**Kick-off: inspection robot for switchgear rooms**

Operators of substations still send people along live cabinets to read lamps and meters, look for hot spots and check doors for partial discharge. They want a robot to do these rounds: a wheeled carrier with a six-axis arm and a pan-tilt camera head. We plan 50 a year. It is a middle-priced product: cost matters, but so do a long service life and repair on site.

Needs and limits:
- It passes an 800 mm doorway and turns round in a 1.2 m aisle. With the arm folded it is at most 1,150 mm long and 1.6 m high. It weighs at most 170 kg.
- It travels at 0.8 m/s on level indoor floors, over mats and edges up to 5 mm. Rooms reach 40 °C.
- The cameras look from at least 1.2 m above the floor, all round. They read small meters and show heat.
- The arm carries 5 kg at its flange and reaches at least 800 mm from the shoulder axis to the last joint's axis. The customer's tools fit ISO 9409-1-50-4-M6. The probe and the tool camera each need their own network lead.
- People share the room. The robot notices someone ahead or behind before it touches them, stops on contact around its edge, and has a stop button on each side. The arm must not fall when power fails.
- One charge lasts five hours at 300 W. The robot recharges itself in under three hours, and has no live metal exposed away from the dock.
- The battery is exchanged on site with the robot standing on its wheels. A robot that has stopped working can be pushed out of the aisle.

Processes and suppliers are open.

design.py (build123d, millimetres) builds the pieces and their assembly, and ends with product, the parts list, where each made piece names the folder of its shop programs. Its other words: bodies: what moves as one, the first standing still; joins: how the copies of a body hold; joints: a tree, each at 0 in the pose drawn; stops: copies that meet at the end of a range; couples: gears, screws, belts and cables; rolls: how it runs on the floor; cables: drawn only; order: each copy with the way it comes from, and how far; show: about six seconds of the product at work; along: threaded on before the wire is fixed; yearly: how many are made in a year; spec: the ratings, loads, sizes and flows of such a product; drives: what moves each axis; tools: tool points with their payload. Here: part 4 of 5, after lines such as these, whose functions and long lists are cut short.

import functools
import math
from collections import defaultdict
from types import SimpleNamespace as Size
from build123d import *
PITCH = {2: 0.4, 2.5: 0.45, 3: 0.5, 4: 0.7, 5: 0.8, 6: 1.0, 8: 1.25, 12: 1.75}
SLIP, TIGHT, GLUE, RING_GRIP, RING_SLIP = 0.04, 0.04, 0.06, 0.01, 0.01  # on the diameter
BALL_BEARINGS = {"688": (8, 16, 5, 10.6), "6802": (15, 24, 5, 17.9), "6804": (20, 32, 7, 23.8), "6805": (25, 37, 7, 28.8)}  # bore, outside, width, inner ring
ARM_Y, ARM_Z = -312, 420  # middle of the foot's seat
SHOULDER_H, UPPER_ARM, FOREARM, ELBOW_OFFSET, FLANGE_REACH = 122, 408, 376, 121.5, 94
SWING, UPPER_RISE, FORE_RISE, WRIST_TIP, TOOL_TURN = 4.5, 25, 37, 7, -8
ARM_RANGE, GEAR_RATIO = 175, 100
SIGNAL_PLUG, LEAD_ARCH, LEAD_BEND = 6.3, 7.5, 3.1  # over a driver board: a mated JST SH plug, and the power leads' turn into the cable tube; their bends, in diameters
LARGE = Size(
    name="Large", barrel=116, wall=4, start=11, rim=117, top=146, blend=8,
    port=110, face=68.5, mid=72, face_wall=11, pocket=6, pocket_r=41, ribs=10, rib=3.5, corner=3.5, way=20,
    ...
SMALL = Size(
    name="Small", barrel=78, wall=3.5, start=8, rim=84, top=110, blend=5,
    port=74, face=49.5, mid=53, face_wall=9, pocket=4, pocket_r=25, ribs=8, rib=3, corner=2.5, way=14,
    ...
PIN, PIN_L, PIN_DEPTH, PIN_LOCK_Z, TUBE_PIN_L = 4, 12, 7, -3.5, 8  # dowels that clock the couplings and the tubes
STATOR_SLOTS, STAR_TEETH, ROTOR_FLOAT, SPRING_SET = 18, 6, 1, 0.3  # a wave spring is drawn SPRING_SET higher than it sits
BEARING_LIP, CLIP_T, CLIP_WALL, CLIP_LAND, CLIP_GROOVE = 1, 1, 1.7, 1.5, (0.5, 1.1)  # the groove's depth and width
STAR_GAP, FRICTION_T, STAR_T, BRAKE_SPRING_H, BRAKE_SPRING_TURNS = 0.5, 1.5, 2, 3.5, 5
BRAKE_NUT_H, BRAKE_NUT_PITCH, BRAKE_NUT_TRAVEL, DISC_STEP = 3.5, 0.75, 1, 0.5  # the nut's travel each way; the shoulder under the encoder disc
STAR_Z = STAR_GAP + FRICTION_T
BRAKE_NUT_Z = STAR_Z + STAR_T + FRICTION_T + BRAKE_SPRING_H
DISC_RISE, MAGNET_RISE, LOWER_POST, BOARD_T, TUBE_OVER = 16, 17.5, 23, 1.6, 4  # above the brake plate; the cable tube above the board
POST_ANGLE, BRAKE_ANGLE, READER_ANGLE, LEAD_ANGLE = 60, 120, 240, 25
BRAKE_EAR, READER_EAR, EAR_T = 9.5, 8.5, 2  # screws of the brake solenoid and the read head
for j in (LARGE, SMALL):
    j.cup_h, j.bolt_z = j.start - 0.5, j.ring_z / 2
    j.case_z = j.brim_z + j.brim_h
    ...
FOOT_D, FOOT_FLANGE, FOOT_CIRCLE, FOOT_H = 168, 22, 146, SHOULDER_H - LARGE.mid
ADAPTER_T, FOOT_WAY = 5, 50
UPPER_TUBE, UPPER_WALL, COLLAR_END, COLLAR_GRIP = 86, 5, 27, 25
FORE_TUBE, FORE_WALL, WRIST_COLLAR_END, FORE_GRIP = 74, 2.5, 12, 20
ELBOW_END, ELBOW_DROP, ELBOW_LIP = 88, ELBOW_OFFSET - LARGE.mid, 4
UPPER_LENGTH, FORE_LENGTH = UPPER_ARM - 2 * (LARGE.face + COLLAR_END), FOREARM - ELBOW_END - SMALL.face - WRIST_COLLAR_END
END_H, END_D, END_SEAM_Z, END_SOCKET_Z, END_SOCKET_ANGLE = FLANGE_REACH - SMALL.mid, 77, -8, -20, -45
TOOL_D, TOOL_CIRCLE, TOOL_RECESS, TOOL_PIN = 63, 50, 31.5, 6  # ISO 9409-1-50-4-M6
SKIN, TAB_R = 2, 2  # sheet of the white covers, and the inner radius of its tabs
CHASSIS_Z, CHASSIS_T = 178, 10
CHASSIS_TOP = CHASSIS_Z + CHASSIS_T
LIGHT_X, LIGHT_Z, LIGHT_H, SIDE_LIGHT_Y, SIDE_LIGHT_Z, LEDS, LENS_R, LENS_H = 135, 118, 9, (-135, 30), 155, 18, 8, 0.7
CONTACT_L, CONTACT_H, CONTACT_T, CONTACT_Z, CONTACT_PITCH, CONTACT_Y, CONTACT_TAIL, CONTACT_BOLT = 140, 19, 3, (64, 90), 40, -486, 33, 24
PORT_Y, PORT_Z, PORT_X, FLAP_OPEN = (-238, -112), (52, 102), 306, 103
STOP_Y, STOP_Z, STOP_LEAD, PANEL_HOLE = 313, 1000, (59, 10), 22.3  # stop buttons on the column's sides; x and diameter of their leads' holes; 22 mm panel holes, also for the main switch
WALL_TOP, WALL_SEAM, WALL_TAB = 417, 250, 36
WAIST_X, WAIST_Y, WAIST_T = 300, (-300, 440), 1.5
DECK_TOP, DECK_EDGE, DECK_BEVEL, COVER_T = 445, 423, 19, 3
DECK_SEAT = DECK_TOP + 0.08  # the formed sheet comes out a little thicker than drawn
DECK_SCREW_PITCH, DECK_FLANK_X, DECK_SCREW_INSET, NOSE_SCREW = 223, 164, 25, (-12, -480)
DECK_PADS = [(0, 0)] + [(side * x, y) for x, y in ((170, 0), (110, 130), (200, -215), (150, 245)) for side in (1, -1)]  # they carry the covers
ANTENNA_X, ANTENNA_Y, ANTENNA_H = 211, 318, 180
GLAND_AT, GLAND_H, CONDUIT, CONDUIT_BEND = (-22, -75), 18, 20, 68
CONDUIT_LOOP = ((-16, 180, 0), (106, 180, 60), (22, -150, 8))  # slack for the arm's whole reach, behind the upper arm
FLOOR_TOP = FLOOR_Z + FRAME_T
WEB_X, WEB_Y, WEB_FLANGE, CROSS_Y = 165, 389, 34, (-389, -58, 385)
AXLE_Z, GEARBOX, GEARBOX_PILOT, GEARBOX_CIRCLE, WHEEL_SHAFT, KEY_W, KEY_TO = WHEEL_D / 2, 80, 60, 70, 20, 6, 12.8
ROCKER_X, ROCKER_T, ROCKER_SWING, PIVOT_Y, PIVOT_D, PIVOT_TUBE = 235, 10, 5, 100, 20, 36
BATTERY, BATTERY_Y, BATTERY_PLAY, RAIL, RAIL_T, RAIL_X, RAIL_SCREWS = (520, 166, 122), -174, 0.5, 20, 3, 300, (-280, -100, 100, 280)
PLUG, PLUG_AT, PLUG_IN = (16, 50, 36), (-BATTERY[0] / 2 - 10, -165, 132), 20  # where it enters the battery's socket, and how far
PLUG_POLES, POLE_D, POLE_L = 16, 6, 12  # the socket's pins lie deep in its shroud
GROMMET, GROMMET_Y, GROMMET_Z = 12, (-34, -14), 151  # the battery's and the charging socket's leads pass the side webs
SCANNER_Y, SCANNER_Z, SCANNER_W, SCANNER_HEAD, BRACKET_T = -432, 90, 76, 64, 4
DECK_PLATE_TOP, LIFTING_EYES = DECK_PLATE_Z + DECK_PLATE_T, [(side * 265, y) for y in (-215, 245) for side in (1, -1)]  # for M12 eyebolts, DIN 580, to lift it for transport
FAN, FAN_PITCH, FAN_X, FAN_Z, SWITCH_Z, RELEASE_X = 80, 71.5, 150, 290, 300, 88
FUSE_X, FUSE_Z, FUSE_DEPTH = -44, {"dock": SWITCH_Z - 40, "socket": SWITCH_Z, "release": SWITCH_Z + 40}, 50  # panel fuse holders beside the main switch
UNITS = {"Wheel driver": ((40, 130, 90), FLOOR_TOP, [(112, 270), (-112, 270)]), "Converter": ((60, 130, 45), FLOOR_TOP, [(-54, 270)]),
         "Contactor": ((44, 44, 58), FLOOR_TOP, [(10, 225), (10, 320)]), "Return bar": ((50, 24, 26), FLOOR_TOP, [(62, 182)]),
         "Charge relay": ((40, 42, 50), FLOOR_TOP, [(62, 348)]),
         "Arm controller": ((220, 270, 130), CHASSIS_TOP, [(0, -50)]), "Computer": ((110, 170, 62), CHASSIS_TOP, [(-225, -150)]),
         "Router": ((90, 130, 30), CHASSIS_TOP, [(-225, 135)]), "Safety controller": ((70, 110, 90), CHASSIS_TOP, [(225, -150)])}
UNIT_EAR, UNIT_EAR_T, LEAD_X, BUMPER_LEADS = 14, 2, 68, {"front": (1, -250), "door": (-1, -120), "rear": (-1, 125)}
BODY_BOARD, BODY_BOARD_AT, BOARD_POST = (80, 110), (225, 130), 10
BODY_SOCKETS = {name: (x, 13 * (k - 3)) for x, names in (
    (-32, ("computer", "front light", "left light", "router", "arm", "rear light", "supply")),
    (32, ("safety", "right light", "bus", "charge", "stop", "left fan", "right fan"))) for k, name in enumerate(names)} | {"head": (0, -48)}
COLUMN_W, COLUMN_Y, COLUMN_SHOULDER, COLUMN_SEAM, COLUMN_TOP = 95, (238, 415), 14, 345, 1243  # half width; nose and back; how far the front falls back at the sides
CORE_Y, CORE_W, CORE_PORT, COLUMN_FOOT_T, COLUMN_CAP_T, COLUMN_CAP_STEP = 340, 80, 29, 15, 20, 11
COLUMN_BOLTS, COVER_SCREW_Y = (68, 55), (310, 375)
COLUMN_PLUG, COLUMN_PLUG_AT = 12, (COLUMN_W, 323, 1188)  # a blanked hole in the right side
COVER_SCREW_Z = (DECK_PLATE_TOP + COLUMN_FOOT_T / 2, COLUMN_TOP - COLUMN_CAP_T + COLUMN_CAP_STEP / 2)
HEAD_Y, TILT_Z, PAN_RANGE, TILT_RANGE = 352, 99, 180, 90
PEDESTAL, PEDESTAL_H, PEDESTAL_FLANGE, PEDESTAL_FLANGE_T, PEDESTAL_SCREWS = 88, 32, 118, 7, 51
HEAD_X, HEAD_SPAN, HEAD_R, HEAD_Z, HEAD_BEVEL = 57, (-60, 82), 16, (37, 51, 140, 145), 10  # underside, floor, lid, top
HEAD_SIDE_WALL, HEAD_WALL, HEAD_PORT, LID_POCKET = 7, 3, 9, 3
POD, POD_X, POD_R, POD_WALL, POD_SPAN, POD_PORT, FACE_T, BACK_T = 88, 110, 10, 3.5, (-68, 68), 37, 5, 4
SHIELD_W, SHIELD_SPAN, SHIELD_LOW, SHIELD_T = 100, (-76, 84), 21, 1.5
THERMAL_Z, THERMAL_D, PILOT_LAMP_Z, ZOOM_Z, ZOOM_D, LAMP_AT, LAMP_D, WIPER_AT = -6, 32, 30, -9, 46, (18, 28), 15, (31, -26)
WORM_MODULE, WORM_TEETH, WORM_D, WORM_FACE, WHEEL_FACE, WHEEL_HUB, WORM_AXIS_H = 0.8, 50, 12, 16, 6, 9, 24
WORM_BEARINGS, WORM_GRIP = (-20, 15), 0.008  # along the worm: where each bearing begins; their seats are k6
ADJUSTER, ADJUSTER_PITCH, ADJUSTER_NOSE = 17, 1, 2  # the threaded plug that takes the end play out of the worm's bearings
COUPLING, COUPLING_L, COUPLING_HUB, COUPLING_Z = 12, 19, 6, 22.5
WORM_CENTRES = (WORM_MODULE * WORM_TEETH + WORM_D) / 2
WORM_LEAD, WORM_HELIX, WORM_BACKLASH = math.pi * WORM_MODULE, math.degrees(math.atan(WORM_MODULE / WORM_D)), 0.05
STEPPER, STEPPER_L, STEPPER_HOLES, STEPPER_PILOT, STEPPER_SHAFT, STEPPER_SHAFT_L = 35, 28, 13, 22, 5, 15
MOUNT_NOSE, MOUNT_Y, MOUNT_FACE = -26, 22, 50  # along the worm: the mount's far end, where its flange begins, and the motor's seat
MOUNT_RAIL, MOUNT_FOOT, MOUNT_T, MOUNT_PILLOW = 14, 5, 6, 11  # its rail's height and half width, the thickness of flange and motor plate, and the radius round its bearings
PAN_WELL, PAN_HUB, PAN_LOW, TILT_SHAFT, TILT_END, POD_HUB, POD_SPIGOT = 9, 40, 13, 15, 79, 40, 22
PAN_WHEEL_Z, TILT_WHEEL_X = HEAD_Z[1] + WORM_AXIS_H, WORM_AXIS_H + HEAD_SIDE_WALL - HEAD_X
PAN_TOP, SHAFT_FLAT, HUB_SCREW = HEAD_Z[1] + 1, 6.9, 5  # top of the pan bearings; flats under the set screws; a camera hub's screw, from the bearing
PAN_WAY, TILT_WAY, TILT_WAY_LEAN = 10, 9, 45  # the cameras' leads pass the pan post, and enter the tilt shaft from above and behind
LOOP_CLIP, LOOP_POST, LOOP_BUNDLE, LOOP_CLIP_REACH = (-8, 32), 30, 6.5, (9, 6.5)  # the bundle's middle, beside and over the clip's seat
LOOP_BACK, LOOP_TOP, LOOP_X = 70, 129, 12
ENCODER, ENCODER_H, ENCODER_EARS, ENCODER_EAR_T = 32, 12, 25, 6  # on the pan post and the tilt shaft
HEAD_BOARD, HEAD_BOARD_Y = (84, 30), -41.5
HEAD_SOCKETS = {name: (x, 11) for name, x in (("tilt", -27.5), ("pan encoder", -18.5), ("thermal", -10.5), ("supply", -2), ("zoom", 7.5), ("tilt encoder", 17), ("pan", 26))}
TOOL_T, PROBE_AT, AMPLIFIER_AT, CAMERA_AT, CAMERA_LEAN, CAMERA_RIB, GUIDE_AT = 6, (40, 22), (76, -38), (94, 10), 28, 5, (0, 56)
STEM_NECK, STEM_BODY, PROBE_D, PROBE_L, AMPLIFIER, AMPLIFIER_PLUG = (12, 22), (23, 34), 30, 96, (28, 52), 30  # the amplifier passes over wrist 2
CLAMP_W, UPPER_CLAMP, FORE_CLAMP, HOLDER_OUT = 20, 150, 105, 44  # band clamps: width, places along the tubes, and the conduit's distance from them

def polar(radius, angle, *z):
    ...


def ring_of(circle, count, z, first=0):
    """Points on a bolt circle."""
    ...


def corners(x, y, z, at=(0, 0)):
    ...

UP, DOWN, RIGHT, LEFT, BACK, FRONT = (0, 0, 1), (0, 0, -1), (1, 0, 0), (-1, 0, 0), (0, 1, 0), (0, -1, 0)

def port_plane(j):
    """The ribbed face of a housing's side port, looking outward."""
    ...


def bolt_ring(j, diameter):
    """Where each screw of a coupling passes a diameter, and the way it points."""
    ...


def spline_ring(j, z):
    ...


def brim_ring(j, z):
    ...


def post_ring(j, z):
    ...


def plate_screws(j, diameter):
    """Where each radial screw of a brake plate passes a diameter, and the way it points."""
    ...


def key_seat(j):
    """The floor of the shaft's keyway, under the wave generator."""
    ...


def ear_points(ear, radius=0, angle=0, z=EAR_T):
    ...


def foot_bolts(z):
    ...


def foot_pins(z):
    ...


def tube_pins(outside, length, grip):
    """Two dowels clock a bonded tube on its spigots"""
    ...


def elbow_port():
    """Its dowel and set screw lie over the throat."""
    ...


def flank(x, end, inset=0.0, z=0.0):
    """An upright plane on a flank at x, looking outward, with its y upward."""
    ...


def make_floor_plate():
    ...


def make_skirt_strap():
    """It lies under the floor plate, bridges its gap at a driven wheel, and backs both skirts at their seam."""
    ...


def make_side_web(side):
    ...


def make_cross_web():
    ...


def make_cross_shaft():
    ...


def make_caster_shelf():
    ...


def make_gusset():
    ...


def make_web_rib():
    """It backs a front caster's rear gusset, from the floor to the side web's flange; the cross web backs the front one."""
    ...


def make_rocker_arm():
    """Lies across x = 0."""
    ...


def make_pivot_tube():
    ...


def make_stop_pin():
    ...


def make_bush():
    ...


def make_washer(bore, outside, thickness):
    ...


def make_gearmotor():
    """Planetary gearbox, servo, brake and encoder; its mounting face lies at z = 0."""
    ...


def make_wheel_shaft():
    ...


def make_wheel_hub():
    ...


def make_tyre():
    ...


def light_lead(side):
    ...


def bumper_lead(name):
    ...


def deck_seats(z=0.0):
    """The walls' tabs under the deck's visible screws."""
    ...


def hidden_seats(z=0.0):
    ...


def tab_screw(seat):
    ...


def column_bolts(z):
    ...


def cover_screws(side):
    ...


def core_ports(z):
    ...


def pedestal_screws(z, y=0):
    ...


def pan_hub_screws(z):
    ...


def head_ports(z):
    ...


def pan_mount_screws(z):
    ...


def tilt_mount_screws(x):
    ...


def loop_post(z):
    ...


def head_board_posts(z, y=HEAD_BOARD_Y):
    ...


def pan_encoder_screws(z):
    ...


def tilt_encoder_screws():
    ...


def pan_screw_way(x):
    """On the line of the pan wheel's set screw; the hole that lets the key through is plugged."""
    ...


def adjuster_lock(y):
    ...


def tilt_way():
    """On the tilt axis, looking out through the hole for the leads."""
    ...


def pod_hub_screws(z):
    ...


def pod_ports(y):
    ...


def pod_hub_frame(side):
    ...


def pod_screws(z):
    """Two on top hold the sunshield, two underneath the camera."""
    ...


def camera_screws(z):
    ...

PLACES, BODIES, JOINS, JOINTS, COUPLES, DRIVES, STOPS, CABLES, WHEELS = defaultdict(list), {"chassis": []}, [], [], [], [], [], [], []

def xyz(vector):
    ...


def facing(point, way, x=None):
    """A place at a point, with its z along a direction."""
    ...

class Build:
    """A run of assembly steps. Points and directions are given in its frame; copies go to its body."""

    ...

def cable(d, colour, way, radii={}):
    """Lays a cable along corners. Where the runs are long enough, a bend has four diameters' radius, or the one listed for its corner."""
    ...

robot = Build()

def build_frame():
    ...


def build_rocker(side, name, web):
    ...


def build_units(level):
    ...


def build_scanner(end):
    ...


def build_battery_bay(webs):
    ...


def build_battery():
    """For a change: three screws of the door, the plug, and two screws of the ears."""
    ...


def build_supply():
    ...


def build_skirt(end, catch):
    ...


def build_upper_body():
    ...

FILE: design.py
def build_walls():
    front = robot.aside()
    front.put("Oval plate", BACK, 30, glue=front.put("Front wall"))
    robot.mount("front wall", front, UP, 250)
    robot.put("Rear wall", UP, 140)
    robot.many(f"Standoff M4x{DECK_TOP - COVER_T - WALL_TOP}", map(tab_screw, deck_seats(WALL_TOP)), UP, 15)
    robot.screws("ISO7380", 4, 10, map(tab_screw, hidden_seats(WALL_TOP)), DOWN)
    robot.many("Deck pad", [(*at, DECK_PLATE_TOP) for at in DECK_PADS], UP, 15)
    robot.many("Deck spacer", [(*NOSE_SCREW, DECK_PLATE_TOP)], UP, 10)


def build_column():
    column = robot.aside()
    column.put("Column core")
    column.put("Column foot", DOWN, 20)
    column.screws("ISO10642", 8, 30, core_ports(DECK_PLATE_TOP), UP)
    robot.mount("column core", column, UP, 30)
    robot.screws("ISO4762", 8, 25, column_bolts(DECK_PLATE_TOP + COLUMN_FOOT_T), DOWN)
    robot.put("Column cap", UP, 20)
    robot.screws("ISO4762", 8, 25, core_ports(COLUMN_TOP - 9), DOWN, 40)
    front = robot.aside()
    cover = front.put("Front column cover")
    for side in (1, -1):
        front.many("Stop button", [(side * COLUMN_W, STOP_Y, STOP_Z)], (side, 0, 0), 50)
        front.many("Panel nut M22", [(side * (COLUMN_W - SKIN), STOP_Y, STOP_Z)], (-side, 0, 0), 50)
    for end in (1, -1):
        if end > 0:
            robot.put("Rear column cover", BACK, 120)
        else:
            robot.mount("front column cover", front, FRONT, 120)
        for side in (1, -1):
            robot.many("Column screw", [(side * COLUMN_W, COVER_SCREW_Y[end > 0], z) for z in COVER_SCREW_Z], (side, 0, 0), 12)
    robot.many("Column plug", [COLUMN_PLUG_AT], RIGHT, 10, snap=cover)
    robot.put("Column panel", FRONT, 40, glue=cover)


def build_deck_cover(side, name):
    cover = robot.aside()
    cover.put(f"{name} deck cover")
    cover.many("Antenna", [(side * ANTENNA_X, ANTENNA_Y, DECK_SEAT)], UP, 20)
    cover.many("Antenna washer", [(side * ANTENNA_X, ANTENNA_Y, DECK_TOP - COVER_T)], DOWN, 30)
    cover.many("Panel nut M12", [(side * ANTENNA_X, ANTENNA_Y, DECK_TOP - COVER_T - 2)], DOWN, 30)
    if side < 0:
        cover.put("Conduit gland", UP, 20, Pos(*GLAND_AT, DECK_SEAT) * Rot(0, 0, 180))
        cover.many("Panel nut M20", [(*GLAND_AT, DECK_TOP - COVER_T)], DOWN, 30)
    robot.mount(f"{name.lower()} deck cover", cover, [(0, 0, 32), (side * 400, 0, 0)])
    robot.screws("ISO7380", 4, 10, [(p.X, p.Y, DECK_SEAT) for p in cover_screws(side)[:5]], DOWN)
    if side < 0:
        robot.screws("ISO7380", 4, 16, cover_screws(side)[5:], DOWN)


# ---------------------------------------------------------------- head
def build_worm_drive(on, axis, at, across, toward, wheel):
    """Motor, mount and worm, about the worm's middle; across: the mount's x; toward: where the wheel lies."""
    rotor, drive, face = f"{axis} worm", on.aside(frame=on.frame * facing(at, BACK, across)), Pos(0, 0, MOUNT_FACE)
    turning = drive.on(rotor, on.frame * facing(at, BACK, toward))
    spindle = turning.aside()
    worm = spindle.put("Worm")
    for z, way in zip(WORM_BEARINGS, (DOWN, UP)):
        spindle.bearing("688", Pos(0, 0, z), way, 16, (rotor, worm), (on.body, None))
    drive.put("Motor mount")
    drive.mount(rotor, spindle, DOWN, 60)
    drive.put("Worm adjuster", DOWN, 10)
    drive.many("Adjuster lock screw", [adjuster_lock(ADJUSTER / 2 + 4)], BACK, 8)
    coupling = turning.put("Worm coupling", UP, 32, Pos(0, 0, COUPLING_Z), clamp=worm)
    drive.step(motor := [drive.copy("Stepper", face), turning.copy("Stepper rotor", face)], UP, 20)
    JOINS.append([coupling, motor[1], "clamp"])
    drive.screws("ISO4762", 3, 10, corners(STEPPER_HOLES, STEPPER_HOLES, MOUNT_FACE - MOUNT_T), UP)
    drive.hinge(rotor, rotor)
    COUPLES.append({"follows": rotor, "drive": axis, "ratio": WORM_TEETH, "between": [worm, wheel]})
    DRIVES.append({"joint": axis, "by": motor, "rated": 1.8, "peak": 2.2, "speed": 60 if axis == "pan" else 40})  # in PAO grease NLGI 2 the worm passes on a third
    return drive


def lock_wheel(on, at, travel):
    on.on(frame=on.frame * at).screws("ISO4026", 4, 4, [(-SHAFT_FLAT - 4, 0, -(WHEEL_HUB + WHEEL_FACE) / 2)], RIGHT, travel)


def build_encoder(on, at, shaft_body, travel):
    on.step(parts := [on.copy("Head encoder", at), on.copy("Head encoder hub", at, shaft_body)], UP, travel)
    return parts[1]


def build_camera(head, side, name):
    pod, (front, back) = head.aside("cameras", head.frame * Pos(side * POD_X, 0, TILT_Z)), POD_SPAN
    on_face = lambda x, z: facing((x, front - FACE_T, z), FRONT, RIGHT)
    pod.put(f"{name} camera tube")
    hub = pod.on(frame=pod.frame * pod_hub_frame(side).location)
    hub.put("Camera hub", DOWN, 20)
    hub.screws("ISO10642", 3, 12, pod_hub_screws(1), UP)
    pod.put(f"{name} camera", BACK, 150)
    pod.screws("ISO7380", 3, 8, pod_screws(-POD / 2), UP)
    face = pod.aside()
    plate = face.put(f"{name} camera face")
    if side < 0:
        face.put("Germanium window", FRONT, 10, on_face(0, THERMAL_Z), glue=plate)
        face.put("Pilot lamp", FRONT, 15, on_face(0, PILOT_LAMP_Z), glue=plate)
    else:
        bezel = face.put("Lens bezel", FRONT, 10, on_face(0, ZOOM_Z), glue=plate)
        face.put("Glass window", FRONT, 10, on_face(0, ZOOM_Z), glue=bezel)
        face.step([face.copy("Fill lamp", on_face(s * LAMP_AT[0], LAMP_AT[1]), glue=plate) for s in (1, -1)], FRONT, 15)
        wiper = [face.put("Wiper motor", BACK, 10, on_face(*WIPER_AT), glue=plate), face.on("wiper").put("Wiper arm", FRONT, 15, on_face(*WIPER_AT))]
        face.hinge("wiper", "wiper", (WIPER_AT[0], front - FACE_T, WIPER_AT[1]), FRONT, range=[0, 100])
        DRIVES.append({"joint": "wiper", "by": wiper, "rated": 0.1, "peak": 0.2, "speed": 120})
    pod.mount(f"{name.lower()} camera face", face, FRONT, 40)
    pod.screws("ISO10642", 3, 12, pod_ports(front - FACE_T), BACK)
    pod.put("Camera back", BACK, 10)
    pod.screws("ISO10642", 3, 12, pod_ports(back + BACK_T), FRONT)
    head.mount(f"{name.lower()} camera", pod, (side, 0, 0), 30)
    fitted = head.on("cameras", pod.frame)
    fitted.screws("ISO4026", 4, 12, [(side * (HEAD_X + HUB_SCREW - POD_X), 0, SHAFT_FLAT + 12)], DOWN, 50)
    fitted.put("Sunshield", UP, 30)
    fitted.screws("ISO7380", 3, 5, pod_screws(POD / 2 + SHIELD_T), DOWN)
    return fitted


def build_head():
    (under, floor, lid, top), fixed = HEAD_Z, robot.on(frame=Pos(0, HEAD_Y, COLUMN_TOP))
    base = fixed.aside()
    pedestal = base.put("Pedestal")
    post = base.put("Pan post", UP, PEDESTAL_H, press=pedestal)
    for z, way in ((0, DOWN), (PAN_WHEEL_Z + WHEEL_FACE / 2, UP)):
        base.put("Pan bush", way, 10, facing((0, 0, z), -Vector(way)), press=post)
    base.put("Pan seal", UP, 55, Pos(0, 0, PEDESTAL_H - 5), press=pedestal)
    fixed.mount("pedestal", base, UP, 10)
    fixed.screws("ISO7380", 6, 16, pedestal_screws(PEDESTAL_FLANGE_T), DOWN, 50)

    shell, spigot = fixed.aside("head"), fixed.aside("head")
    shell.put("Head floor")
    JOINS.append([build_encoder(shell, Pos(0, 0, floor), "chassis", 15), post, "press"])
    shell.screws("ISO4762", 3, 10, pan_encoder_screws(under + 9), UP, 22)
    hub = spigot.put("Pan hub")
    for z, way in ((PAN_LOW, DOWN), (PAN_TOP - BALL_BEARINGS["6804"][2], UP)):
        spigot.bearing("6804", Pos(0, 0, z), way, 10, ("chassis", None), ("head", hub))
    shell.mount("pan hub", spigot, DOWN, 20)
    shell.screws("ISO10642", 3, 10, pan_hub_screws(PEDESTAL_H + 1), UP, 25)
    body = shell.put("Head body", UP, 50)
    shell.screws("ISO4762", 4, 16, head_ports(under + 9), UP, 50)
    for s in (1, -1):
        shell.bearing("6802", facing((s * (HEAD_X - 5), 0, TILT_Z), (s, 0, 0)), (s, 0, 0), 10, ("cameras", None), ("head", body))
    fixed.mount("head", shell, UP, 70)  # it slides on the post, and the worm wheel's set screw keeps it there

    # With the lid off, each drive is slid up to its wheel in the play of its screws until the mesh has its backlash, and then screwed tight
    head, along_teeth = fixed.on("head"), Vector(0, 0, 2 * WHEEL_FACE).rotate(Axis.X, -WORM_HELIX)
    wheel = fixed.put("Worm wheel", UP, 80, at := Pos(0, 0, PAN_WHEEL_Z))
    lock_wheel(fixed, at, HEAD_X)
    head.screws("ISO4026", 6, 6, [pan_screw_way(-HEAD_X)], RIGHT)
    head.mount("pan drive", build_worm_drive(head, "pan", (WORM_CENTRES, 0, PAN_WHEEL_Z), LEFT, LEFT, wheel), [along_teeth, (0, 0, 85)])
    head.screws("ISO4762", 3, 12, pan_mount_screws(floor + MOUNT_T), DOWN, 100)
    head.many(f"Standoff M3x{LOOP_POST}", [loop_post(floor)], UP, 100)
    head.put("Loop clip", UP, 70, Pos(loop_post(floor + LOOP_POST)))
    head.screws("ISO7380", 3, 8, [loop_post(floor + LOOP_POST + 2.4)], DOWN, 70)
    head.many(f"Standoff M3x{BOARD_POST}", head_board_posts(floor), UP, 100)
    head.put("Head board", UP, 85, Pos(0, HEAD_BOARD_Y, floor + BOARD_POST))
    head.screws("ISO4762", 3, 6, head_board_posts(floor + BOARD_POST + BOARD_T), DOWN, 85)

    collet = build_encoder(head, facing((HEAD_X - HEAD_SIDE_WALL, 0, TILT_Z), LEFT, UP), "cameras", 60)
    head.screws("ISO10642", 3, 12, tilt_encoder_screws(), LEFT)
    tilting = head.on("cameras")
    wheel = tilting.put("Worm wheel", UP, 70, at := facing((TILT_WHEEL_X, 0, TILT_Z), RIGHT, DOWN))
    shaft = tilting.put("Tilt shaft", LEFT, 145, Pos(0, 0, TILT_Z), press=collet)
    way = tilt_way().offset(TILT_SHAFT / 2)
    tilting.put("Tilt bush", [way.z_dir * 8, (0, 0, 45)], at=facing(way.origin + (0, 0, TILT_Z), -way.z_dir), press=shaft)
    lock_wheel(tilting, at, 40)
    head.mount("tilt drive", build_worm_drive(head, "tilt", (TILT_WHEEL_X, 0, TILT_Z + WORM_CENTRES), UP, DOWN, wheel), UP, 40)
    head.screws("ISO7380", 4, 10, tilt_mount_screws(2.5 - HEAD_X), RIGHT)
    head.put("Head lid", UP, 10)
    head.screws("ISO10642", 4, 16, head_ports(top), DOWN)
    pods = {side: build_camera(head, side, name) for side, name in ((-1, "Thermal"), (1, "Zoom"))}
    fixed.hinge("pan", "head", (0, 0, under), range=[-PAN_RANGE, PAN_RANGE])
    head.hinge("tilt", "cameras", (0, 0, TILT_Z), RIGHT, range=[-TILT_RANGE, TILT_RANGE])
    return head, pods


# ---------------------------------------------------------------- arm
def build_brake(spindle, j, axis, shaft):
    """The star turns freely on the shaft; a wave spring under the nut squeezes it between two rings that the shaft's flat drives."""
    n, stack, star_body, travel = j.name, spindle.on(frame=spindle.frame * Pos(0, 0, j.plate_top)), f"{axis} brake star", DISC_RISE + 4
    stack.put(f"{n} thrust collar", UP, travel)
    stack.put(f"{n} friction ring", UP, travel, Pos(0, 0, STAR_GAP))
    star = stack.on(star_body).put(f"{n} brake star", UP, travel, Pos(0, 0, STAR_Z))
    ring = stack.put(f"{n} friction ring", UP, travel, Pos(0, 0, STAR_Z + STAR_T))
    stack.put(f"{n} brake spring", UP, travel, Pos(0, 0, BRAKE_NUT_Z - BRAKE_SPRING_H))
    stack.put(f"{n} brake nut", UP, travel, Pos(0, 0, BRAKE_NUT_Z))
    stack.screws("ISO4026", 2, 3, [(j.flat - GLUE + 3, 0, BRAKE_NUT_Z + BRAKE_NUT_H / 2)], LEFT, 8)
    stack.put(f"{n} encoder disc", UP, 12, glue=shaft)
    stack.hinge(f"{axis} brake slip", star_body, (0, 0, STAR_Z), holds_by=[ring, star])

def build_module(j, axis, frame, body, port, turns_housing, zero):
    """A joint whose housing, in frame, belongs to body, and whose flange is coupled to the port face of the Build port. zero: where the controller counts from."""
    n, rotor, unit = j.name, f"{axis} rotor", Build(body, frame)
    unit.size = j
    motor, spindle, output = unit.aside(), unit.aside(rotor), unit.on(port.body, port.frame)
    case = motor.put(f"{n} motor case")
    stator = motor.put(f"{n} stator", UP, 45, glue=case)
    motor.put(f"{n} lip seal", DOWN, 10, Pos(0, 0, j.case_z), press=case)
    shaft = spindle.put(f"{n} rotor shaft")
    magnets = spindle.put(f"{n} rotor", DOWN, j.case_end, glue=shaft)
    shield = unit.aside()
    plate = shield.put(f"{n} brake plate")
    shield.bearing(j.ball, Pos(0, 0, j.rear_z), DOWN, 15, (rotor, shaft), (body, None))
    shield.step([shield.copy(f"{n} retaining ring", Pos(0, 0, j.rear_z - CLIP_T))], in_place="wound")
    spindle.mount(f"{axis} brake plate", shield, UP, 35)  # pressed on by the inner ring
    motor.mount(f"{axis} spindle", spindle, UP, j.case_end + 5)
    motor.on(rotor).put(f"{n} key", RIGHT, 6, key_seat(j).location)
    motor.put(f"{n} lead bush", UP, 15, facing(polar(j.lead_r, LEAD_ANGLE, j.plate_top), DOWN), press=plate)
    if j.radial_screws:
        for at, along in plate_screws(j, j.case):
            motor.screws("ISO10642", 3, j.plate_screw, [at], along)
    else:
        motor.screws("ISO10642", 3, j.plate_screw, ring_of(j.plate_circle, 3, j.plate_top), DOWN, 35)
    build_brake(motor.on(rotor), j, axis, shaft)
    unit.housing = unit.put(f"{n} housing")
    pin_port(side_port(unit), j, unit.housing)
    unit.mount(f"{axis} motor", motor, DOWN, j.top - 25)
    flexspline = unit.put(f"{n} flexspline", DOWN, j.case_z + 5)
    unit.step([unit.copy(f"{n} output bearing outer ring"), output.copy(f"{n} output bearing inner ring")], DOWN, j.case_z)
    unit.screws("ISO4762", j.screw, j.bearing_screw, brim_ring(j, j.bearing_z), UP, j.bearing_screw + 25)
    wave = unit.on(rotor).put(f"{n} wave generator", DOWN, j.wave_end, glue=shaft)
    unit.bearing(j.ball, Pos(0, 0, j.ball_z), DOWN, 15, (rotor, shaft), (port.body, None))
    ring = output.put(f"{n} circular spline", DOWN, j.wave_end)
    hub = output.aside()
    flange = hub.put(f"{n} output flange")
    hub.put(f"{n} bearing spring", UP, 15, Pos(0, 0, j.ball_z - ROTOR_FLOAT), clamp=flange)  # it is split and clings in the bore, so the flange goes on either way up
    tube = hub.put(f"{n} cable tube", UP, 20, glue=flange)
    hub.put(f"{n} edge bush", DOWN, 10, Pos(0, 0, -j.boss_h), press=[flange, tube])
    unit.mount(f"{axis} flange", hub, DOWN, j.top)
    output.screws("ISO4762", j.screw, j.ring_screw, spline_ring(j, j.screw + 0.2), UP, j.ring_screw + 12)
    for piece, radius, angle, ear, screw in (("Brake solenoid", j.brake_r, BRAKE_ANGLE, BRAKE_EAR, 3), ("Encoder read head", j.reader_r, READER_ANGLE, READER_EAR, 2)):
        unit.put(piece, [polar(3.2, angle, 0), (0, 0, 60)] if piece != "Brake solenoid" else UP, 60, Rot(0, 0, angle) * Pos(radius, 0, j.plate_top))
        unit.screws("ISO4762", screw, 6, ear_points(ear, radius, angle, j.plate_top + EAR_T), DOWN, 50)
    output.put(f"{n} magnet ring", UP, 30, Pos(0, 0, j.plate_top + MAGNET_RISE), glue=tube)
    unit.many(f"Standoff M3x{LOWER_POST}", post_ring(j, j.plate_top), UP, 50)
    driver = unit.aside(frame=frame * Pos(0, 0, j.board_z))
    driver.put(f"{n} tube bush", UP, 8, press=driver.put(f"{n} driver board"))
    unit.mount(f"{axis} driver", driver, UP, 30)
    output.put(f"{n} edge bush", UP, 10, facing((0, 0, j.board_z + TUBE_OVER), DOWN), press=tube)
    unit.many(f"Standoff M3x{j.upper_post}", post_ring(j, j.board_z + BOARD_T), UP, 25)
    unit.put(f"{n} cap", UP, 50)
    unit.screws("ISO7380", 3, 8, post_ring(j, j.top - 2.4), DOWN, 15)
    (port if turns_housing else unit).hinge(axis, body if turns_housing else port.body, range=[zero - ARM_RANGE, zero + ARM_RANGE])
    unit.hinge(rotor, rotor)
    COUPLES.append({"follows": rotor, "drive": axis, "ratio": (GEAR_RATIO + 1) * (-1 if turns_housing else 1), "between": [wave, flexspline if turns_housing else ring], "unit": True})
    DRIVES.append({"joint": axis, "by": [stator, magnets], "rated": j.rated, "peak": j.peak, "speed": j.speed, "brake": True})
    unit.output = output
    return unit


def side_port(unit):
    return unit.on(frame=unit.frame * port_plane(unit.size).location)


def pin_port(port, j, cup):
    port.many(f"Dowel {PIN}x{PIN_L}", [(-j.pin_r, 0, -PIN_DEPTH)], UP, 20, press=cup)
    port.screws("ISO4026", 4, 6, [(-j.pin_r - PIN / 2 - 6, 0, PIN_LOCK_Z)], RIGHT, 12)


def pin_tube(on, outside, length, grip, tube, spigots):
    for (x, y, z), spigot in zip(tube_pins(outside, length, grip), spigots):
        on.many(f"Dowel {PIN}x{TUBE_PIN_L}", [(x - TUBE_PIN_L, y, z)], RIGHT, 10, press=[tube, spigot])


def couple(line, name, group, sense, port, j, cup):
    """The group brings the plug (sense 1) or the cup (-1). The screws are tightened, and then the band is rolled over their heads."""
    line.mount(name, group, tuple(port.way((0, 0, sense))), 20)
    seam = line.on(port.body, port.frame)
    for at, along in bolt_ring(j, j.port):
        seam.screws("ISO10642", j.bolt, j.bolt_length, [at], along)
    seam.step([seam.copy(f"{j.name} seam band", press=cup)], in_place="opened")


def build_clamp(link, name, tube, at):
    clamp = link.on(frame=at)
    clamp.put(f"{name} band clamp", UP, 200, clamp=tube)
    reach = (UPPER_TUBE if name == "Upper arm" else FORE_TUBE) / 2 + HOLDER_OUT
    clamp.put("Conduit holder", RIGHT, 12, facing((reach - 24, 0, 0), RIGHT, UP))
    return clamp.on(frame=at * Pos(reach, 0, 0))


def build_tool(end, flange):
    tool = end.on(frame=end.frame * Pos(0, 0, -END_H) * Rot(180, 0, 0))
    plate = tool.aside()
    plate.put("Tool plate")
    plate.put("Probe stem", UP, 10, Pos(*PROBE_AT, TOOL_T))
    plate.screws("ISO4762", 5, 16, [(*PROBE_AT, 0)], UP)
    plate.put("Discharge probe", UP, 15, Pos(*PROBE_AT, TOOL_T + STEM_NECK[1] + STEM_BODY[1]))
    plate.many("Probe amplifier", [(*AMPLIFIER_AT, 0)], DOWN, 25)
    plate.many("Panel nut M16", [(*AMPLIFIER_AT, TOOL_T)], UP, 20)
    plate.put("Wrist camera", RIGHT, 60, Pos(*CAMERA_AT, 0))
    plate.screws("ISO4762", 4, 12, camera_screws(TOOL_T), DOWN)
    plate.put("Conduit clamp", DOWN, 10, facing((*GUIDE_AT, 0), DOWN, RIGHT))
    plate.screws("ISO4762", 4, 12, [(*GUIDE_AT, TOOL_T)], DOWN)
    tool.many("Dowel 6x12", [(TOOL_CIRCLE / 2, 0, -7)], UP, 10, press=flange)
    tool.mount("tool", plate, UP, 90)
    tool.screws("ISO4762", 6, 14, ring_of(TOOL_CIRCLE, 4, TOOL_T, 45), DOWN)
    return tool


def build_arm():
    big, small = LARGE, SMALL
    big_port, small_port = port_plane(big).location, port_plane(small).location
    foot, arm = robot.on(frame=Pos(0, ARM_Y, ARM_Z + FOOT_H)), robot.aside()  # the arm is coupled on the bench, where a driver gets all round it
    foot.put("Arm adapter", UP, 40, Pos(0, 0, -FOOT_H - ADAPTER_T))
    foot.many("Dowel 6x30", foot_pins(-FOOT_H - ADAPTER_T - 10), UP, 50, press="Deck plate-1")
    stand = foot.put("Arm foot", UP, 40)
    foot.screws("ISO4762", 8, 30, foot_bolts(FOOT_FLANGE - FOOT_H - 8.5), DOWN, 70)
    pin_port(foot, big, stand)

    j1 = build_module(big, "base", foot.frame * Rot(0, 0, SWING), "shoulder", foot, True, -SWING)
    j2 = build_module(big, "shoulder", j1.frame * big_port * Rot(0, 0, 90 + UPPER_RISE), "upper arm", side_port(j1), True, 90 - UPPER_RISE)
    arm.mount("shoulder joint", j2)

    j3_frame = j2.frame * Pos(UPPER_ARM, 0, 0) * Rot(0, 0, 180)
    link = side_port(j2).aside()
    along = link.on(frame=link.frame * Pos(0, 0, COLLAR_END))
    near = link.put("Upper arm collar")
    tube = along.put("Upper arm tube", UP, 30, glue=near)
    upper_holder = build_clamp(link, "Upper arm", tube, link.frame * Pos(0, 0, UPPER_CLAMP) * Rot(0, 0, 7))
    far = link.on(frame=j3_frame * big_port).put("Upper arm collar", DOWN, 30, glue=tube)
    pin_tube(along, UPPER_TUBE, UPPER_LENGTH, COLLAR_GRIP, tube, (near, far))
    couple(arm, "upper arm", link, 1, side_port(j2), big, j2.housing)

    fold = UPPER_RISE + FORE_RISE
    elbow = Build("forearm", j3_frame * Rot(0, 0, -fold))
    elbow_cup = elbow.on(frame=elbow.frame * elbow_port().location)
    j3 = build_module(big, "elbow", j3_frame, "upper arm", elbow_cup, False, fold - 180)
    couple(arm, "elbow joint", j3, -1, side_port(j3), big, j3.housing)

    j4_frame = elbow.frame * Pos(FOREARM, 0, small.mid - ELBOW_DROP) * Rot(0, 180, 0)
    casting = elbow.put("Elbow")
    pin_port(elbow_cup, big, casting)
    along = elbow.on(frame=elbow.frame * facing((ELBOW_END, 0, -ELBOW_DROP), RIGHT, DOWN))
    tube = along.put("Forearm tube", UP, 25, glue=casting)
    fore_holder = build_clamp(along, "Forearm", tube, along.frame * Pos(0, 0, FORE_CLAMP) * Rot(0, 0, -65))
    far = elbow.on(frame=j4_frame * small_port).put("Wrist collar", DOWN, 25, glue=tube)
    pin_tube(along, FORE_TUBE, FORE_LENGTH, FORE_GRIP, tube, (casting, far))
    couple(arm, "forearm", elbow, -1, elbow_cup, big, casting)

    j5_port = Build("wrist 1", j4_frame * Rot(0, 0, WRIST_TIP - FORE_RISE))
    j5_frame = j5_port.frame * small_port.inverse()
    j6_port = Build("wrist 2", j5_frame * Rot(0, 0, -90))
    j6_frame = j6_port.frame * small_port.inverse()
    end = Build("tool", j6_frame * Rot(0, 0, -90 - TOOL_TURN))
    wrist = []
    for axis, frame, body, port, zero in (("wrist 1", j4_frame, "forearm", j5_port, FORE_RISE - WRIST_TIP - 180), ("wrist 2", j5_frame, "wrist 1", j6_port, 90), ("wrist 3", j6_frame, "wrist 2", end, TOOL_TURN)):
        wrist.append(unit := build_module(small, axis, frame, body, port, False, zero))
        couple(arm, f"{axis} joint", unit, -1, side_port(unit), small, unit.housing)
    flange = end.put("End piece")
    pin_port(end, small, flange)
    end.many("Tool socket", [polar(END_D / 2, END_SOCKET_ANGLE, END_SOCKET_Z)], polar(1, END_SOCKET_ANGLE, 0), 12)
    couple(arm, "end piece", end, -1, end, small, flange)
    couple(arm, "base joint", j1, -1, side_port(j1), big, j1.housing)
    couple(robot, "arm", arm, 1, foot, big, stand)
    tool = build_tool(robot.on("tool", end.frame), flange)
    return [j1, j2, j3, *wrist], elbow, end, tool, flange, upper_holder, fore_holder


@functools.cache
def lay_out():
    floor, webs = build_frame()
    build_battery_bay(webs)
    for side, name in ((1, "right"), (-1, "left")):
        build_rocker(side, name, webs[side])
    for end in (-1, 1):
        build_scanner(end)
    build_units(FLOOR_TOP)
    catch = build_supply()
    for end in (-1, 1):
        build_skirt(end, catch)
    build_upper_body()
    build_battery()
    build_column()
    build_walls()
    for side, name in ((1, "Right"), (-1, "Left")):
        build_deck_cover(side, name)
    head, pods = build_head()
    modules, elbow, end, tool, flange, upper_holder, fore_holder = build_arm()
    wire_supply()
    wire_body()
    wire_safety()
    wire_head(head, pods)
    wire_arm(modules, elbow, end)
    wire_tool(upper_holder, fore_holder, tool)
    return tool, flange


# ---------------------------------------------------------------- cables
def terminal(name, x=0, k=0):
    """A place on the terminal row of an electrical unit."""
    (_, length, h), z, places = UNITS[name]
    return Vector(places[k][0] + x, places[k][1] + length / 2 - 10, z + h)


def ports(unit, *names):
    """Names the places on a unit's two rows of terminals."""
    reach, row = UNITS[unit][0][0] / 2 - 8, math.ceil(len(names) / 2)
    return {name: terminal(unit, reach * (2 * (k % row) / (row - 1) - 1)) + (0, 6 * (k // row) - 3, 0) for k, name in enumerate(names)}


ROUTER = ports("Router", "front scanner", "safety", "wrist camera", "amplifier", "computer", "supply", "left antenna", "right antenna", "rear scanner", "thermal", "zoom")
SAFETY = ports("Safety controller", "front bumper", "door bumper", "rear bumper", "left stop", "front scanner", "router", "arm", "supply",
               "rear scanner", "contactor 1", "contactor 2", "left wheel", "right wheel", "right stop", "head")


def socket(name):
    return Vector(*BODY_SOCKETS[name], BOARD_POST + BOARD_T) + (*BODY_BOARD_AT, CHASSIS_TOP)


def above(point, z):
    return (point.X, point.Y, z)


def jumper(d, colour, start, end, z, *between):
    """Up from one terminal to a height, by way of corners, and down to another."""
    cable(d, colour, robot.via(start, above(start, z), *[(*p, z)[:3] for p in between], above(end, z), end))


def feeder(d, colour, way, end, z):
    """Along corners to a height, and down to a terminal."""
    cable(d, colour, robot.via(*way, above(end, z), end))


def fuse(name):
    """The end terminal of a fuse holder."""
    return Vector(FUSE_X, WAIST_Y[1] - FUSE_DEPTH, FUSE_Z[name])


def through_web(start, k, x):
    """From beside the battery's end, over the rocker and through a grommet."""
    side = math.copysign(1, x)
    return [start, (start[0], BATTERY_Y + BATTERY[1] / 2 + 6, start[2]), (side * 202, GROMMET_Y[k], GROMMET_Z), (x, GROMMET_Y[k], GROMMET_Z)]


def wire_supply():
    switch_y = WAIST_Y[1] - 48
    plus, minus = (tuple(Vector(PLUG_AT) + (0, POLE_L - PLUG_IN, s * PLUG_POLES / 2)) for s in (-1, 1))
    cable(6, "red", robot.via(*through_web(plus, 0, -80), (-80, 120, 132), (-7.5, 366, 132), (-7.5, 366, SWITCH_Z + 4), (-7.5, switch_y, SWITCH_Z + 4)))
    feeder(6, "black", [*through_web(minus, 1, -100), (-100, 120, 143)], terminal("Return bar", -18), 143)
    for x, y, z, d, end in ((3, 364, -6, 6, terminal("Contactor", 10, 1)), (6, 350, 4, 4, terminal("Converter", 20))):
        feeder(d, "red", [(x, switch_y, SWITCH_Z + z), (x, y, SWITCH_Z + z)], end, SWITCH_Z + z)
    cable(4, "red", robot.via((-11, switch_y + 6, SWITCH_Z), (FUSE_X + 11, switch_y + 6, SWITCH_Z)))
    for name, way in (("dock", -1), ("release", 1)):
        cable(4, "red", robot.via((FUSE_X, switch_y + 6, SWITCH_Z + 11 * way), (FUSE_X, switch_y + 6, FUSE_Z[name] - 11 * way)))
    jumper(6, "red", terminal("Contactor", -12, 1), terminal("Contactor", -12), 120)
    for k, side in enumerate((1, -1)):
        jumper(4, "red", terminal("Contactor", 1 + 4 * side), terminal("Wheel driver", -13 * side, k), 150)
        jumper(4, "black", terminal("Return bar", 3 * side), terminal("Wheel driver", -8 * side, k), 157)
        for d, colour, x, plug, z in ((6, "orange", 12, 108, 166), (4, "green", 5, 184, 160)):
            jumper(d, colour, terminal("Wheel driver", x * side, k), Vector(side * (ROCKER_X - plug), 0, AXLE_Z + 42), z)
            CABLES[-1]["through"][-1][0] = f"{'right' if side > 0 else 'left'} rocker"
    jumper(4, "black", terminal("Return bar", -10), terminal("Converter", 12), 110)
    jumper(5, "red", terminal("Contactor", 14), terminal("Arm controller", 20), 345)
    jumper(5, "black", terminal("Return bar", 10), terminal("Arm controller", 35), 352)
    jumper(5, "grey", terminal("Converter", -15), socket("supply"), 250)
    feeder(4, "red", [fuse("dock"), fuse("dock") - (0, 14, 0), fuse("dock") + (70, -14, 0)], terminal("Charge relay", 2), FUSE_Z["dock"])
    jumper(3, "grey", socket("charge"), terminal("Charge relay", 12), 364, (70, 270))
    over, port_z = CHASSIS_TOP + 22, sum(PORT_Z) / 2
    for k, (side, colour) in enumerate(((1, "red"), (-1, "black"))):  # the dock's leads pass over the chassis plate, clear of the battery
        x, y, z = side * (CONTACT_L / 2 + 2.7), CONTACT_Y + CONTACT_BOLT + 18, CONTACT_Z[1 - k]
        dock = [(x, y, z), (x, y + 14, z), (side * 95, -400, 82), (side * 95, -365, 82), (side * 45, -330, 82)]
        dock += [(side * u, v, over) for u, v in ((45, -330), (45, -205), (135, -205), (135, 110))]
        feeder(4, colour, dock, terminal("Charge relay", -10) if side > 0 else terminal("Return bar", -14) + (0, 5, 0), over)
        x, y, z = PORT_X - 36, sum(PORT_Y) / 2 + 4 * side, PLUG_AT[2] - side * PLUG_POLES / 2
        hand = [(PORT_X - 22, y, port_z), (x, y, port_z), *through_web((x, y, z), k, 80 + 20 * k)]
        if side > 0:
            cable(4, colour, robot.via(*hand, (80, 100, 170), (FUSE_X, 355, 170), (FUSE_X, 355, FUSE_Z["socket"]), fuse("socket")))
        else:
            feeder(4, colour, hand, terminal("Return bar", 17), GROMMET_Z)
    button = lambda x: [(RELEASE_X + x, WAIST_Y[1] - 42, SWITCH_Z + x), (RELEASE_X + x, 380, SWITCH_Z + x), (60 + x, 360, SWITCH_Z + x), (60 + x, 270, SWITCH_Z + x)]
    cable(2.5, "red", robot.via(fuse("release"), fuse("release") - (0, 9, 0), (RELEASE_X - 5, 382, FUSE_Z["release"]), (RELEASE_X - 5, 382, SWITCH_Z + 5), (RELEASE_X - 5, WAIST_Y[1] - 42, SWITCH_Z + 5)))
    for k, side in enumerate((1, -1)):
        feeder(2.5, "red", [*button(4 * side), (88 * side, 240, SWITCH_Z + 4 * side), (88 * side, 240, 136)], terminal("Wheel driver", -13 * side, k) + (0, -4, 0), 136)


def scanner_way(end, x, plug, z):
    """From a scanner's plug through the cross web, and up through the chassis plate."""
    rise = CROSS_Y[0] + 15
    return [(-end * u, -end * v, w) for u, v, w in ((SCANNER_W / 2 + 14, SCANNER_Y + 10, plug), (x, SCANNER_Y + 10, plug), (x, rise, plug), (x, rise, z), (x - 8, -310, z))]


def wire_body():
    for end, name, z in ((-1, "front", 340), (1, "rear", 366)):
        rise, plug, lead = CROSS_Y[0] + 15, SCANNER_Z + 18, flank(-LEAD_X, -1, SKIN, LIGHT_Z + LIGHT_H / 2)
        way = [lead.origin, lead.offset(-14).origin, (-LEAD_X, -410, plug), (-LEAD_X, rise, plug), (-LEAD_X, rise, z), (-LEAD_X + 8, -300, z)]
        feeder(3, "grey", [(-end * u, -end * v, w) for u, v, w in way] + [(40, 200 * end, z)], socket(f"{name} light"), z)
        feeder(4, "blue", scanner_way(end, LEAD_X + 6, plug - 3, 332) + [(20, -200, 332)] * (end < 0), ROUTER[f"{name} scanner"], 332)
    for side, name in ((1, "right"), (-1, "left")):
        start, z = light_lead(side), CHASSIS_Z - 12
        feeder(3, "grey", [start, start - (side * 14, 0, 0), (side * 290, start.Y, z), (side * 190, start.Y, z), (side * 190, -22, z), (side * 190, -22, 374)], socket(f"{name} light"), 374)
        feeder(2, "black", [(side * (FAN_X + 30), WAIST_Y[1] - WAIST_T - 25, FAN_Z - 30), (side * (FAN_X + 30), 285, FAN_Z - 30)], socket(f"{name} fan"), FAN_Z - 30)
        feeder(3, "black", [(side * ANTENNA_X, ANTENNA_Y, DECK_TOP - 14), (side * ANTENNA_X, ANTENNA_Y, 380), (side * 180, 250, 380)], ROUTER[f"{name} antenna"], 380)
    jumper(3, "grey", socket("safety"), SAFETY["supply"], 300, (190, 50), (190, -50))
    jumper(4, "grey", socket("computer"), terminal("Computer", 40), 358)
    jumper(3, "grey", socket("router"), ROUTER["supply"], 280)
    jumper(3, "grey", socket("arm"), terminal("Arm controller", 85), 336)
    jumper(3, "green", socket("bus"), terminal("Arm controller", 70), 340)
    cable(3, "green", robot.via(start := terminal("Arm controller", -70), above(start, 340), (-95, 250, 340), (-95, 250, 146), above(end := terminal("Wheel driver", 0, 1), 146), end))
    jumper(3, "green", terminal("Wheel driver", 3, 1) + (0, 4, 0), terminal("Wheel driver") + (0, 4, 0), 140)
    jumper(5, "blue", terminal("Computer", 25), terminal("Arm controller", -95), 345)
    jumper(5, "blue", terminal("Computer", 10), ROUTER["computer"], 280, (-190, -40), (-190, 60))
    jumper(4, "blue", SAFETY["router"], ROUTER["safety"], 362)


def wire_safety():
    for end, name, z, round_posts in ((-1, "front", 300, (200, -300)), (1, "rear", 326, (60, 250))):
        feeder(4, "yellow", [*scanner_way(end, LEAD_X, SCANNER_Z + 21, z), (*round_posts, z)], SAFETY[f"{name} scanner"], z)
    for name, low, high in (("front", CHASSIS_Z - 7, 312), ("door", CHASSIS_Z - 7, 381), ("rear", 140, 387)):
        side, (x, y, z) = BUMPER_LEADS[name][0], bumper_lead(name)
        rise = (side * 205, math.copysign(22, y))
        feeder(3, "yellow", [(x, y, z), (side * 312, y, z), (side * 312, y, low), (side * 205, y, low), (*rise, low), (*rise, high)], SAFETY[f"{name} bumper"], high)
    for k, (side, name) in enumerate(((1, "right"), (-1, "left"))):
        feeder(4, "yellow", [(side * STOP_LEAD[0], STOP_Y, STOP_Z - 11), (side * STOP_LEAD[0], STOP_Y, 384), (190, -40, 394)], SAFETY[f"{name} stop"], 394)
        jumper(3, "yellow", SAFETY[f"contactor {k + 1}"], terminal("Contactor", 18 - 14 * k, k) + (0, -4, 0), 336 + 4 * k)
        start, z = SAFETY[f"{name} wheel"], 370 + 4 * k
        feeder(3, "yellow", [start, above(start, z), (180, -40, z), (108 * side, 230, z), (108 * side, 230, 142)], terminal("Wheel driver", 0, k) + (0, -4, 0), 142)
    jumper(3, "yellow", SAFETY["arm"], terminal("Arm controller", 100), 330)
    jumper(3, "yellow", SAFETY["head"], socket("stop"), 306, (196, -50), (196, 50))


def wire_head(head, pods):
    _, floor, *_ = HEAD_Z
    plug = lambda name: Vector(*HEAD_SOCKETS[name], floor + BOARD_POST + BOARD_T) + (0, HEAD_BOARD_Y, 0)
    fixed, tilting, arch = head.on("chassis"), head.on("cameras", head.frame * Pos(0, 0, TILT_Z) * tilt_way().location), floor + LOOP_POST + LOOP_CLIP_REACH[1]

    def column(start, x, y, z):
        """Up the column's core, whose free length takes the twist of pan; the clip carries its weight."""
        return robot.via(start, above(start, z), (12 * x, 275, z), (x, HEAD_Y + y, z)) + fixed.via((x, y, -500), (x, y - 34, -350), (x, y, -200), (x, y, -60))

    def looped(d, colour, way, aside, out, low, end):
        """On through the clip, round the loop and along the tilt shaft; aside, out: the place in the bundle; low: under the shaft's axis."""
        (x, y), top, lean = LOOP_CLIP, LOOP_TOP + out, math.radians(TILT_WAY_LEAN)
        loop = head.via((x + aside, y - 9, arch - out), (x + aside, LOOP_BACK + out, arch - out), (LOOP_X + aside, LOOP_BACK + out, top))
        loop += head.via((LOOP_X + aside, (top - TILT_Z) * math.tan(lean) - out / math.cos(lean), top))
        radii = dict.fromkeys(range(len(way) - 3, len(way) + 5), LEAD_BEND * d) | dict.fromkeys(range(len(way) + 1, len(way) + 4), (LOOP_TOP - arch) / 2 + out)
        cable(d, colour, way + loop + tilting.via((aside, -out, -low), (end - LOOP_X, -out, -low)), radii)

    cable(4, "grey", column(socket("head"), 0, -2, 352) + head.via((0, -2, arch + 2), above(plug("supply"), arch + 2), plug("supply")), {8: 12.4})
    for side, name, width in ((-1, "thermal", 42), (1, "zoom", 46)):
        camera, out = side * (POD_X - width / 2), 1.55 * side
        looped(3, "blue", column(ROUTER[name], out, 1.5, 358 + 2 * side) + head.via((out, 1.5, arch - out)), 0, out, 2.2, camera)
        looped(2.2, "black", head.via(plug(name), above(plug(name), arch), (4.6 * side, 0, arch)), 2.15 * side, 0, 0, camera)
        top = (THERMAL_Z if side < 0 else ZOOM_Z) + width / 2
        for x, z in [(0, PILOT_LAMP_Z)] if side < 0 else [(s * LAMP_AT[0], LAMP_AT[1]) for s in (1, -1)]:
            cable(1.6, "red", pods[side].via((x, POD_SPAN[0] - FACE_T + 12, z), (x, -22, z), (x, -22, top)))
    cable(1.2, "red", pods[1].via((WIPER_AT[0], POD_SPAN[0] + 30, WIPER_AT[1]), (WIPER_AT[0], -20, WIPER_AT[1]), (23, -20, WIPER_AT[1])))
    y, z = MOUNT_FACE + STEPPER_L / 2, TILT_Z + 22
    cable(2, "yellow", head.via((WORM_CENTRES + 8, y, PAN_WHEEL_Z + STEPPER / 2), (WORM_CENTRES + 8, y, z), above(plug("pan"), z), plug("pan")))
    z = floor + 30
    cable(2, "yellow", head.via((TILT_WHEEL_X - 8, y, TILT_Z + WORM_CENTRES - STEPPER / 2), (TILT_WHEEL_X - 8, y, z), (-43, 22, z), (-43, -16, z), above(plug("tilt"), z), plug("tilt")))
    x, z = HEAD_X - HEAD_SIDE_WALL - ENCODER_H / 2, floor + ENCODER_H / 2
    cable(1.6, "grey", head.via((-ENCODER / 2, 0, z), (-33, 0, z), (-33, -18, z + 18), above(plug("pan encoder"), z + 18), plug("pan encoder")))
    y, z = polar(ENCODER / 2, 130)
    cable(1.6, "grey", head.via((x, y, TILT_Z + z), (x, y - 4, TILT_Z + z + 4), above(plug("tilt encoder"), TILT_Z + z + 4), plug("tilt encoder")))


# The arm's three leads: colour, place in a bore, and place in a terminal, in pitches; the green bus cable has plugs
ARM_LEADS = (("red", 180, -0.5), ("black", 60, 0.5), ("green", 300, None))


def mouth(j, name, pole, out=0):
    """Where a lead enters a screw terminal of a driver board, or a point in line before it."""
    (pitch, depth, height), radius, angle, faces = j.terminals[name]
    return Vector(depth / 2 + out, pitch * pole, height).rotate(Axis.Z, faces) + polar(radius, angle, j.board_z + BOARD_T)


def bus_plug(j, name):
    """The bus cable leaves its upright plug straight, and only then bends."""
    plug = Vector(polar(*j.sockets[name], j.board_z + BOARD_T))
    return [plug, plug + (0, 0, SIGNAL_PLUG + LEAD_BEND * j.lead)]


def tube_run(unit, lead, spread, power="tube power"):
    """From a driver board through the hollow shaft to the flange."""
    j, (_, angle, pole) = unit.size, lead
    way = [mouth(j, power, pole), mouth(j, power, pole, 3)] if pole else bus_plug(j, "tube bus")
    arch = polar(spread, angle + j.terminals[power][2] - 120, j.board_z + BOARD_T + LEAD_ARCH if pole else way[1].Z)
    return unit.via(*way, arch) + unit.on(unit.output.body).via(polar(spread, angle, 20))


def port_run(unit, lead):
    """From a driver board down through its notch, leaning out past the motor case, to the side port."""
    j, pole = unit.size, lead[2]
    if pole:
        way = [mouth(j, "port power", pole)]
        notch = Vector(j.board / 2 - 0.1 * j.way, -0.15 * j.way) + polar(1.2 * j.lead * pole, j.terminals["port power"][3] + 90)
    else:
        way = bus_plug(j, "port bus")
        way.append(Vector(polar(0.6 * j.posts, -50, way[1].Z)))
        notch = Vector(j.board / 2 - 0.5, 0.2 * j.way)
    return unit.via(*way, above(notch, way[-1].Z), above(notch + (j.lead_lean, 0), j.mid), (j.face - 5, notch.Y / 1.5, j.mid))


def joint_cable(d, colour, way):
    cable(d, colour, way, dict.fromkeys(range(len(way)), LEAD_BEND * d))


def wire_arm(modules, elbow, end):
    j1, j2, j3, j4, j5, j6 = modules
    for k, lead in enumerate(ARM_LEADS):
        colour, start, (x, y) = lead[0], terminal("Arm controller", 8 * k - 40), polar(2.5, lead[1])
        joint_cable(LARGE.lead, colour, robot.via(start, above(start, 376), (x, ARM_Y + y, 376)) + tube_run(j1, lead, 2.5)[::-1])
        joint_cable(LARGE.lead, colour, port_run(j1, lead) + tube_run(j2, lead, 2.5)[::-1])
        joint_cable(LARGE.lead, colour, port_run(j2, lead) + port_run(j3, lead)[::-1])
        joint_cable(SMALL.lead, colour, tube_run(j3, lead, 2.5, "wrist power") + elbow.via((x, y, -32), (40, y, x - ELBOW_DROP), (ELBOW_END + 40, y, x - ELBOW_DROP)) + port_run(j4, lead)[::-1])
        for before, after in ((j4, j5), (j5, j6)):
            joint_cable(SMALL.lead, colour, tube_run(before, lead, 1.5) + port_run(after, lead)[::-1])
    joint_cable(SMALL.lead, "green", tube_run(j6, ARM_LEADS[2], 0) + end.via((0, 0, END_SOCKET_Z), polar(END_D / 2 - 8, END_SOCKET_ANGLE, END_SOCKET_Z)))
    for unit in modules:
        j = unit.size
        z, top = j.plate_top, j.board_z + BOARD_T
        for k, colour in enumerate(("yellow", "blue", "brown")):  # the phases rise through the lead bush and the board's notch
            apart, pole = Vector(polar(0.6 * j.phase, j.terminals["motor"][3] + 120 * (k - 1))), mouth(j, "motor", k - 1)
            bush, notch = apart + polar(j.lead_r, LEAD_ANGLE), apart + (j.board / 2 - 0.28 * j.way, 0.2 * j.way)
            joint_cable(j.phase, colour, unit.via(above(bush, j.stator_z + j.stack + 4), above(bush, z + 8), above(notch, z + 13), above(notch, pole.Z), pole))
        for colour, name, angle, way in (("black", "brake", BRAKE_ANGLE, [(j.brake_r, z + 10), (j.brake_r, z + 15)]), ("grey", "encoder", READER_ANGLE, [(j.reader_r + 4.5, z + 15)])):
            way += [(j.board / 2, z + 15), (j.board / 2, top + SIGNAL_PLUG + 4), (j.sockets[name][0], top + SIGNAL_PLUG + 4), (j.sockets[name][0], top)]
            joint_cable(1.2, colour, unit.via(*[polar(radius, angle, height) for radius, height in way]))

def wire_tool(upper, fore, tool):
    """The probe's lead to its amplifier, the conduit, and the two leads in it."""
    plug = Vector(*PROBE_AT, TOOL_T + STEM_NECK[1] + STEM_BODY[1] + 10) + (Vector(AMPLIFIER_AT) - Vector(PROBE_AT)).normalized() * PROBE_D / 2
    cable(3, "black", tool.via((*AMPLIFIER_AT, TOOL_T + 14), (*AMPLIFIER_AT, plug.Z), plug))
    (x, y), z, guide = GLAND_AT, DECK_TOP + GLAND_H, tool.on(frame=tool.frame * Pos(*GUIDE_AT, -24))
    way = (robot.via((x, y + 14, z), *[(u, v, z + rise) for u, v, rise in CONDUIT_LOOP]) + upper.via((0, 0, -66), (0, 0, 36)) + upper.on(frame=Location()).via((5, 150, 610))
           + fore.via((0, 0, -250), (0, 0, 58)) + guide.via((-92, 0, 0), (82, 0, 0), (90, -24, -66)))
    cable(CONDUIT, "black", way, dict.fromkeys(range(len(way)), CONDUIT_BEND))
    lean = Vector(0, 0, -1).rotate(Axis.Y, CAMERA_LEAN)
    camera, amplifier = Vector(*CAMERA_AT, 0) + (22, 0, -14) + lean * 26, Vector(*AMPLIFIER_AT, -AMPLIFIER_PLUG) + (AMPLIFIER[0] / 2, 0, 0)
    for shift, start, last in ((-2.6, ROUTER["amplifier"], [(88, 26, -108), above(amplifier + (18, 0, 0), -100), amplifier + (18, 0, 0), amplifier]),
                               (2.6, ROUTER["wrist camera"], [(96, 26, -104), (76, -4, -104), camera + lean * 22, camera])):
        inside = [(body, at + (shift, 0, 0)) for body, at in way[1:]]
        cable(4.5, "black", robot.via(start, above(start, 386), (x + shift, y, 386), (x + shift, y, z)) + inside + tool.via(*last), {3 + k: CONDUIT_BEND for k in range(1, len(inside))})


# ================================================================ the product
ALU, CAST_ALU, SHEET_ALU, STEEL = "aluminium 6061-T6", "aluminium A356", "aluminium 5052-H32", "mild steel S235"
WHITE, IVORY, BLACK, ORANGE = "#f1f2f5 paint", "#e9e8e1 paint", "#161618 paint", "#f07d14 paint"


def made(folder, material, finish):
    return {"folder": folder, "material": material, "finish": finish}


def bought(name, finish, material, grams, threads=(), **more):
    return {"bought": name, "finish": finish, "material": material, "grams": grams, **({"threads": threads} if threads else {}), **more}


def tapped(points, along, d, depth, pitch=None, male=False):
    return [{"male": male, "d": d, "pitch": pitch or PITCH[d], "from": xyz(p), "to": xyz(Vector(p) + Vector(along) * depth)} for p in points]


def stud(d, length, pitch=None):
    return tapped([(0, 0, 0)], DOWN, d, length, pitch, male=True)


def standoff(d, length):
    return bought(f"hexagon standoff M{d} x {length}, male-female", "nickel", "brass", round(0.024 * d * d * (length + 2), 1), stud(d, 2 * d) + tapped([(0, 0, length)], DOWN, d, 2.5 * d))


def copies(name, shape):
    return [place * shape for place in PLACES[name]]


tool, tool_flange = lay_out()

if __name__ == "__main__":
    assembly = Compound(children=[
        *copies("Floor plate", make_floor_plate()),  # Floor plate
        *copies("Right side web", make_side_web(1)),  # Right side web
        *copies("Left side web", make_side_web(-1)),  # Left side web
        *copies("Cross web", make_cross_web()),  # Cross web
        *copies("Cross shaft", make_cross_shaft()),  # Cross shaft
        *copies("Caster shelf", make_caster_shelf()),  # Caster shelf
        *copies("Gusset", make_gusset()),  # Gusset
        *copies("Web rib", make_web_rib()),  # Web rib
        *copies("Skirt strap", make_skirt_strap()),  # Skirt strap
        *copies("Rocker arm", make_rocker_arm()),  # Rocker arm
        *copies("Pivot tube", make_pivot_tube()),  # Pivot tube
        *copies("Stop pin", make_stop_pin()),  # Stop pin
        *copies("Pivot bush", make_bush()),  # Pivot bush
        *copies("Pivot washer", make_washer(8.4, 30, 3)),  # Pivot washer
        *copies("Wheel washer", make_washer(6.4, 30, 3)),  # Wheel washer
        *copies("Gearmotor", make_gearmotor()),  # Gearmotor
        *copies("Gearmotor shaft", make_wheel_shaft()),  # Gearmotor shaft
        *copies("Wheel hub", make_wheel_hub()),  # Wheel hub
        *copies("Tyre", make_tyre()),  # Tyre
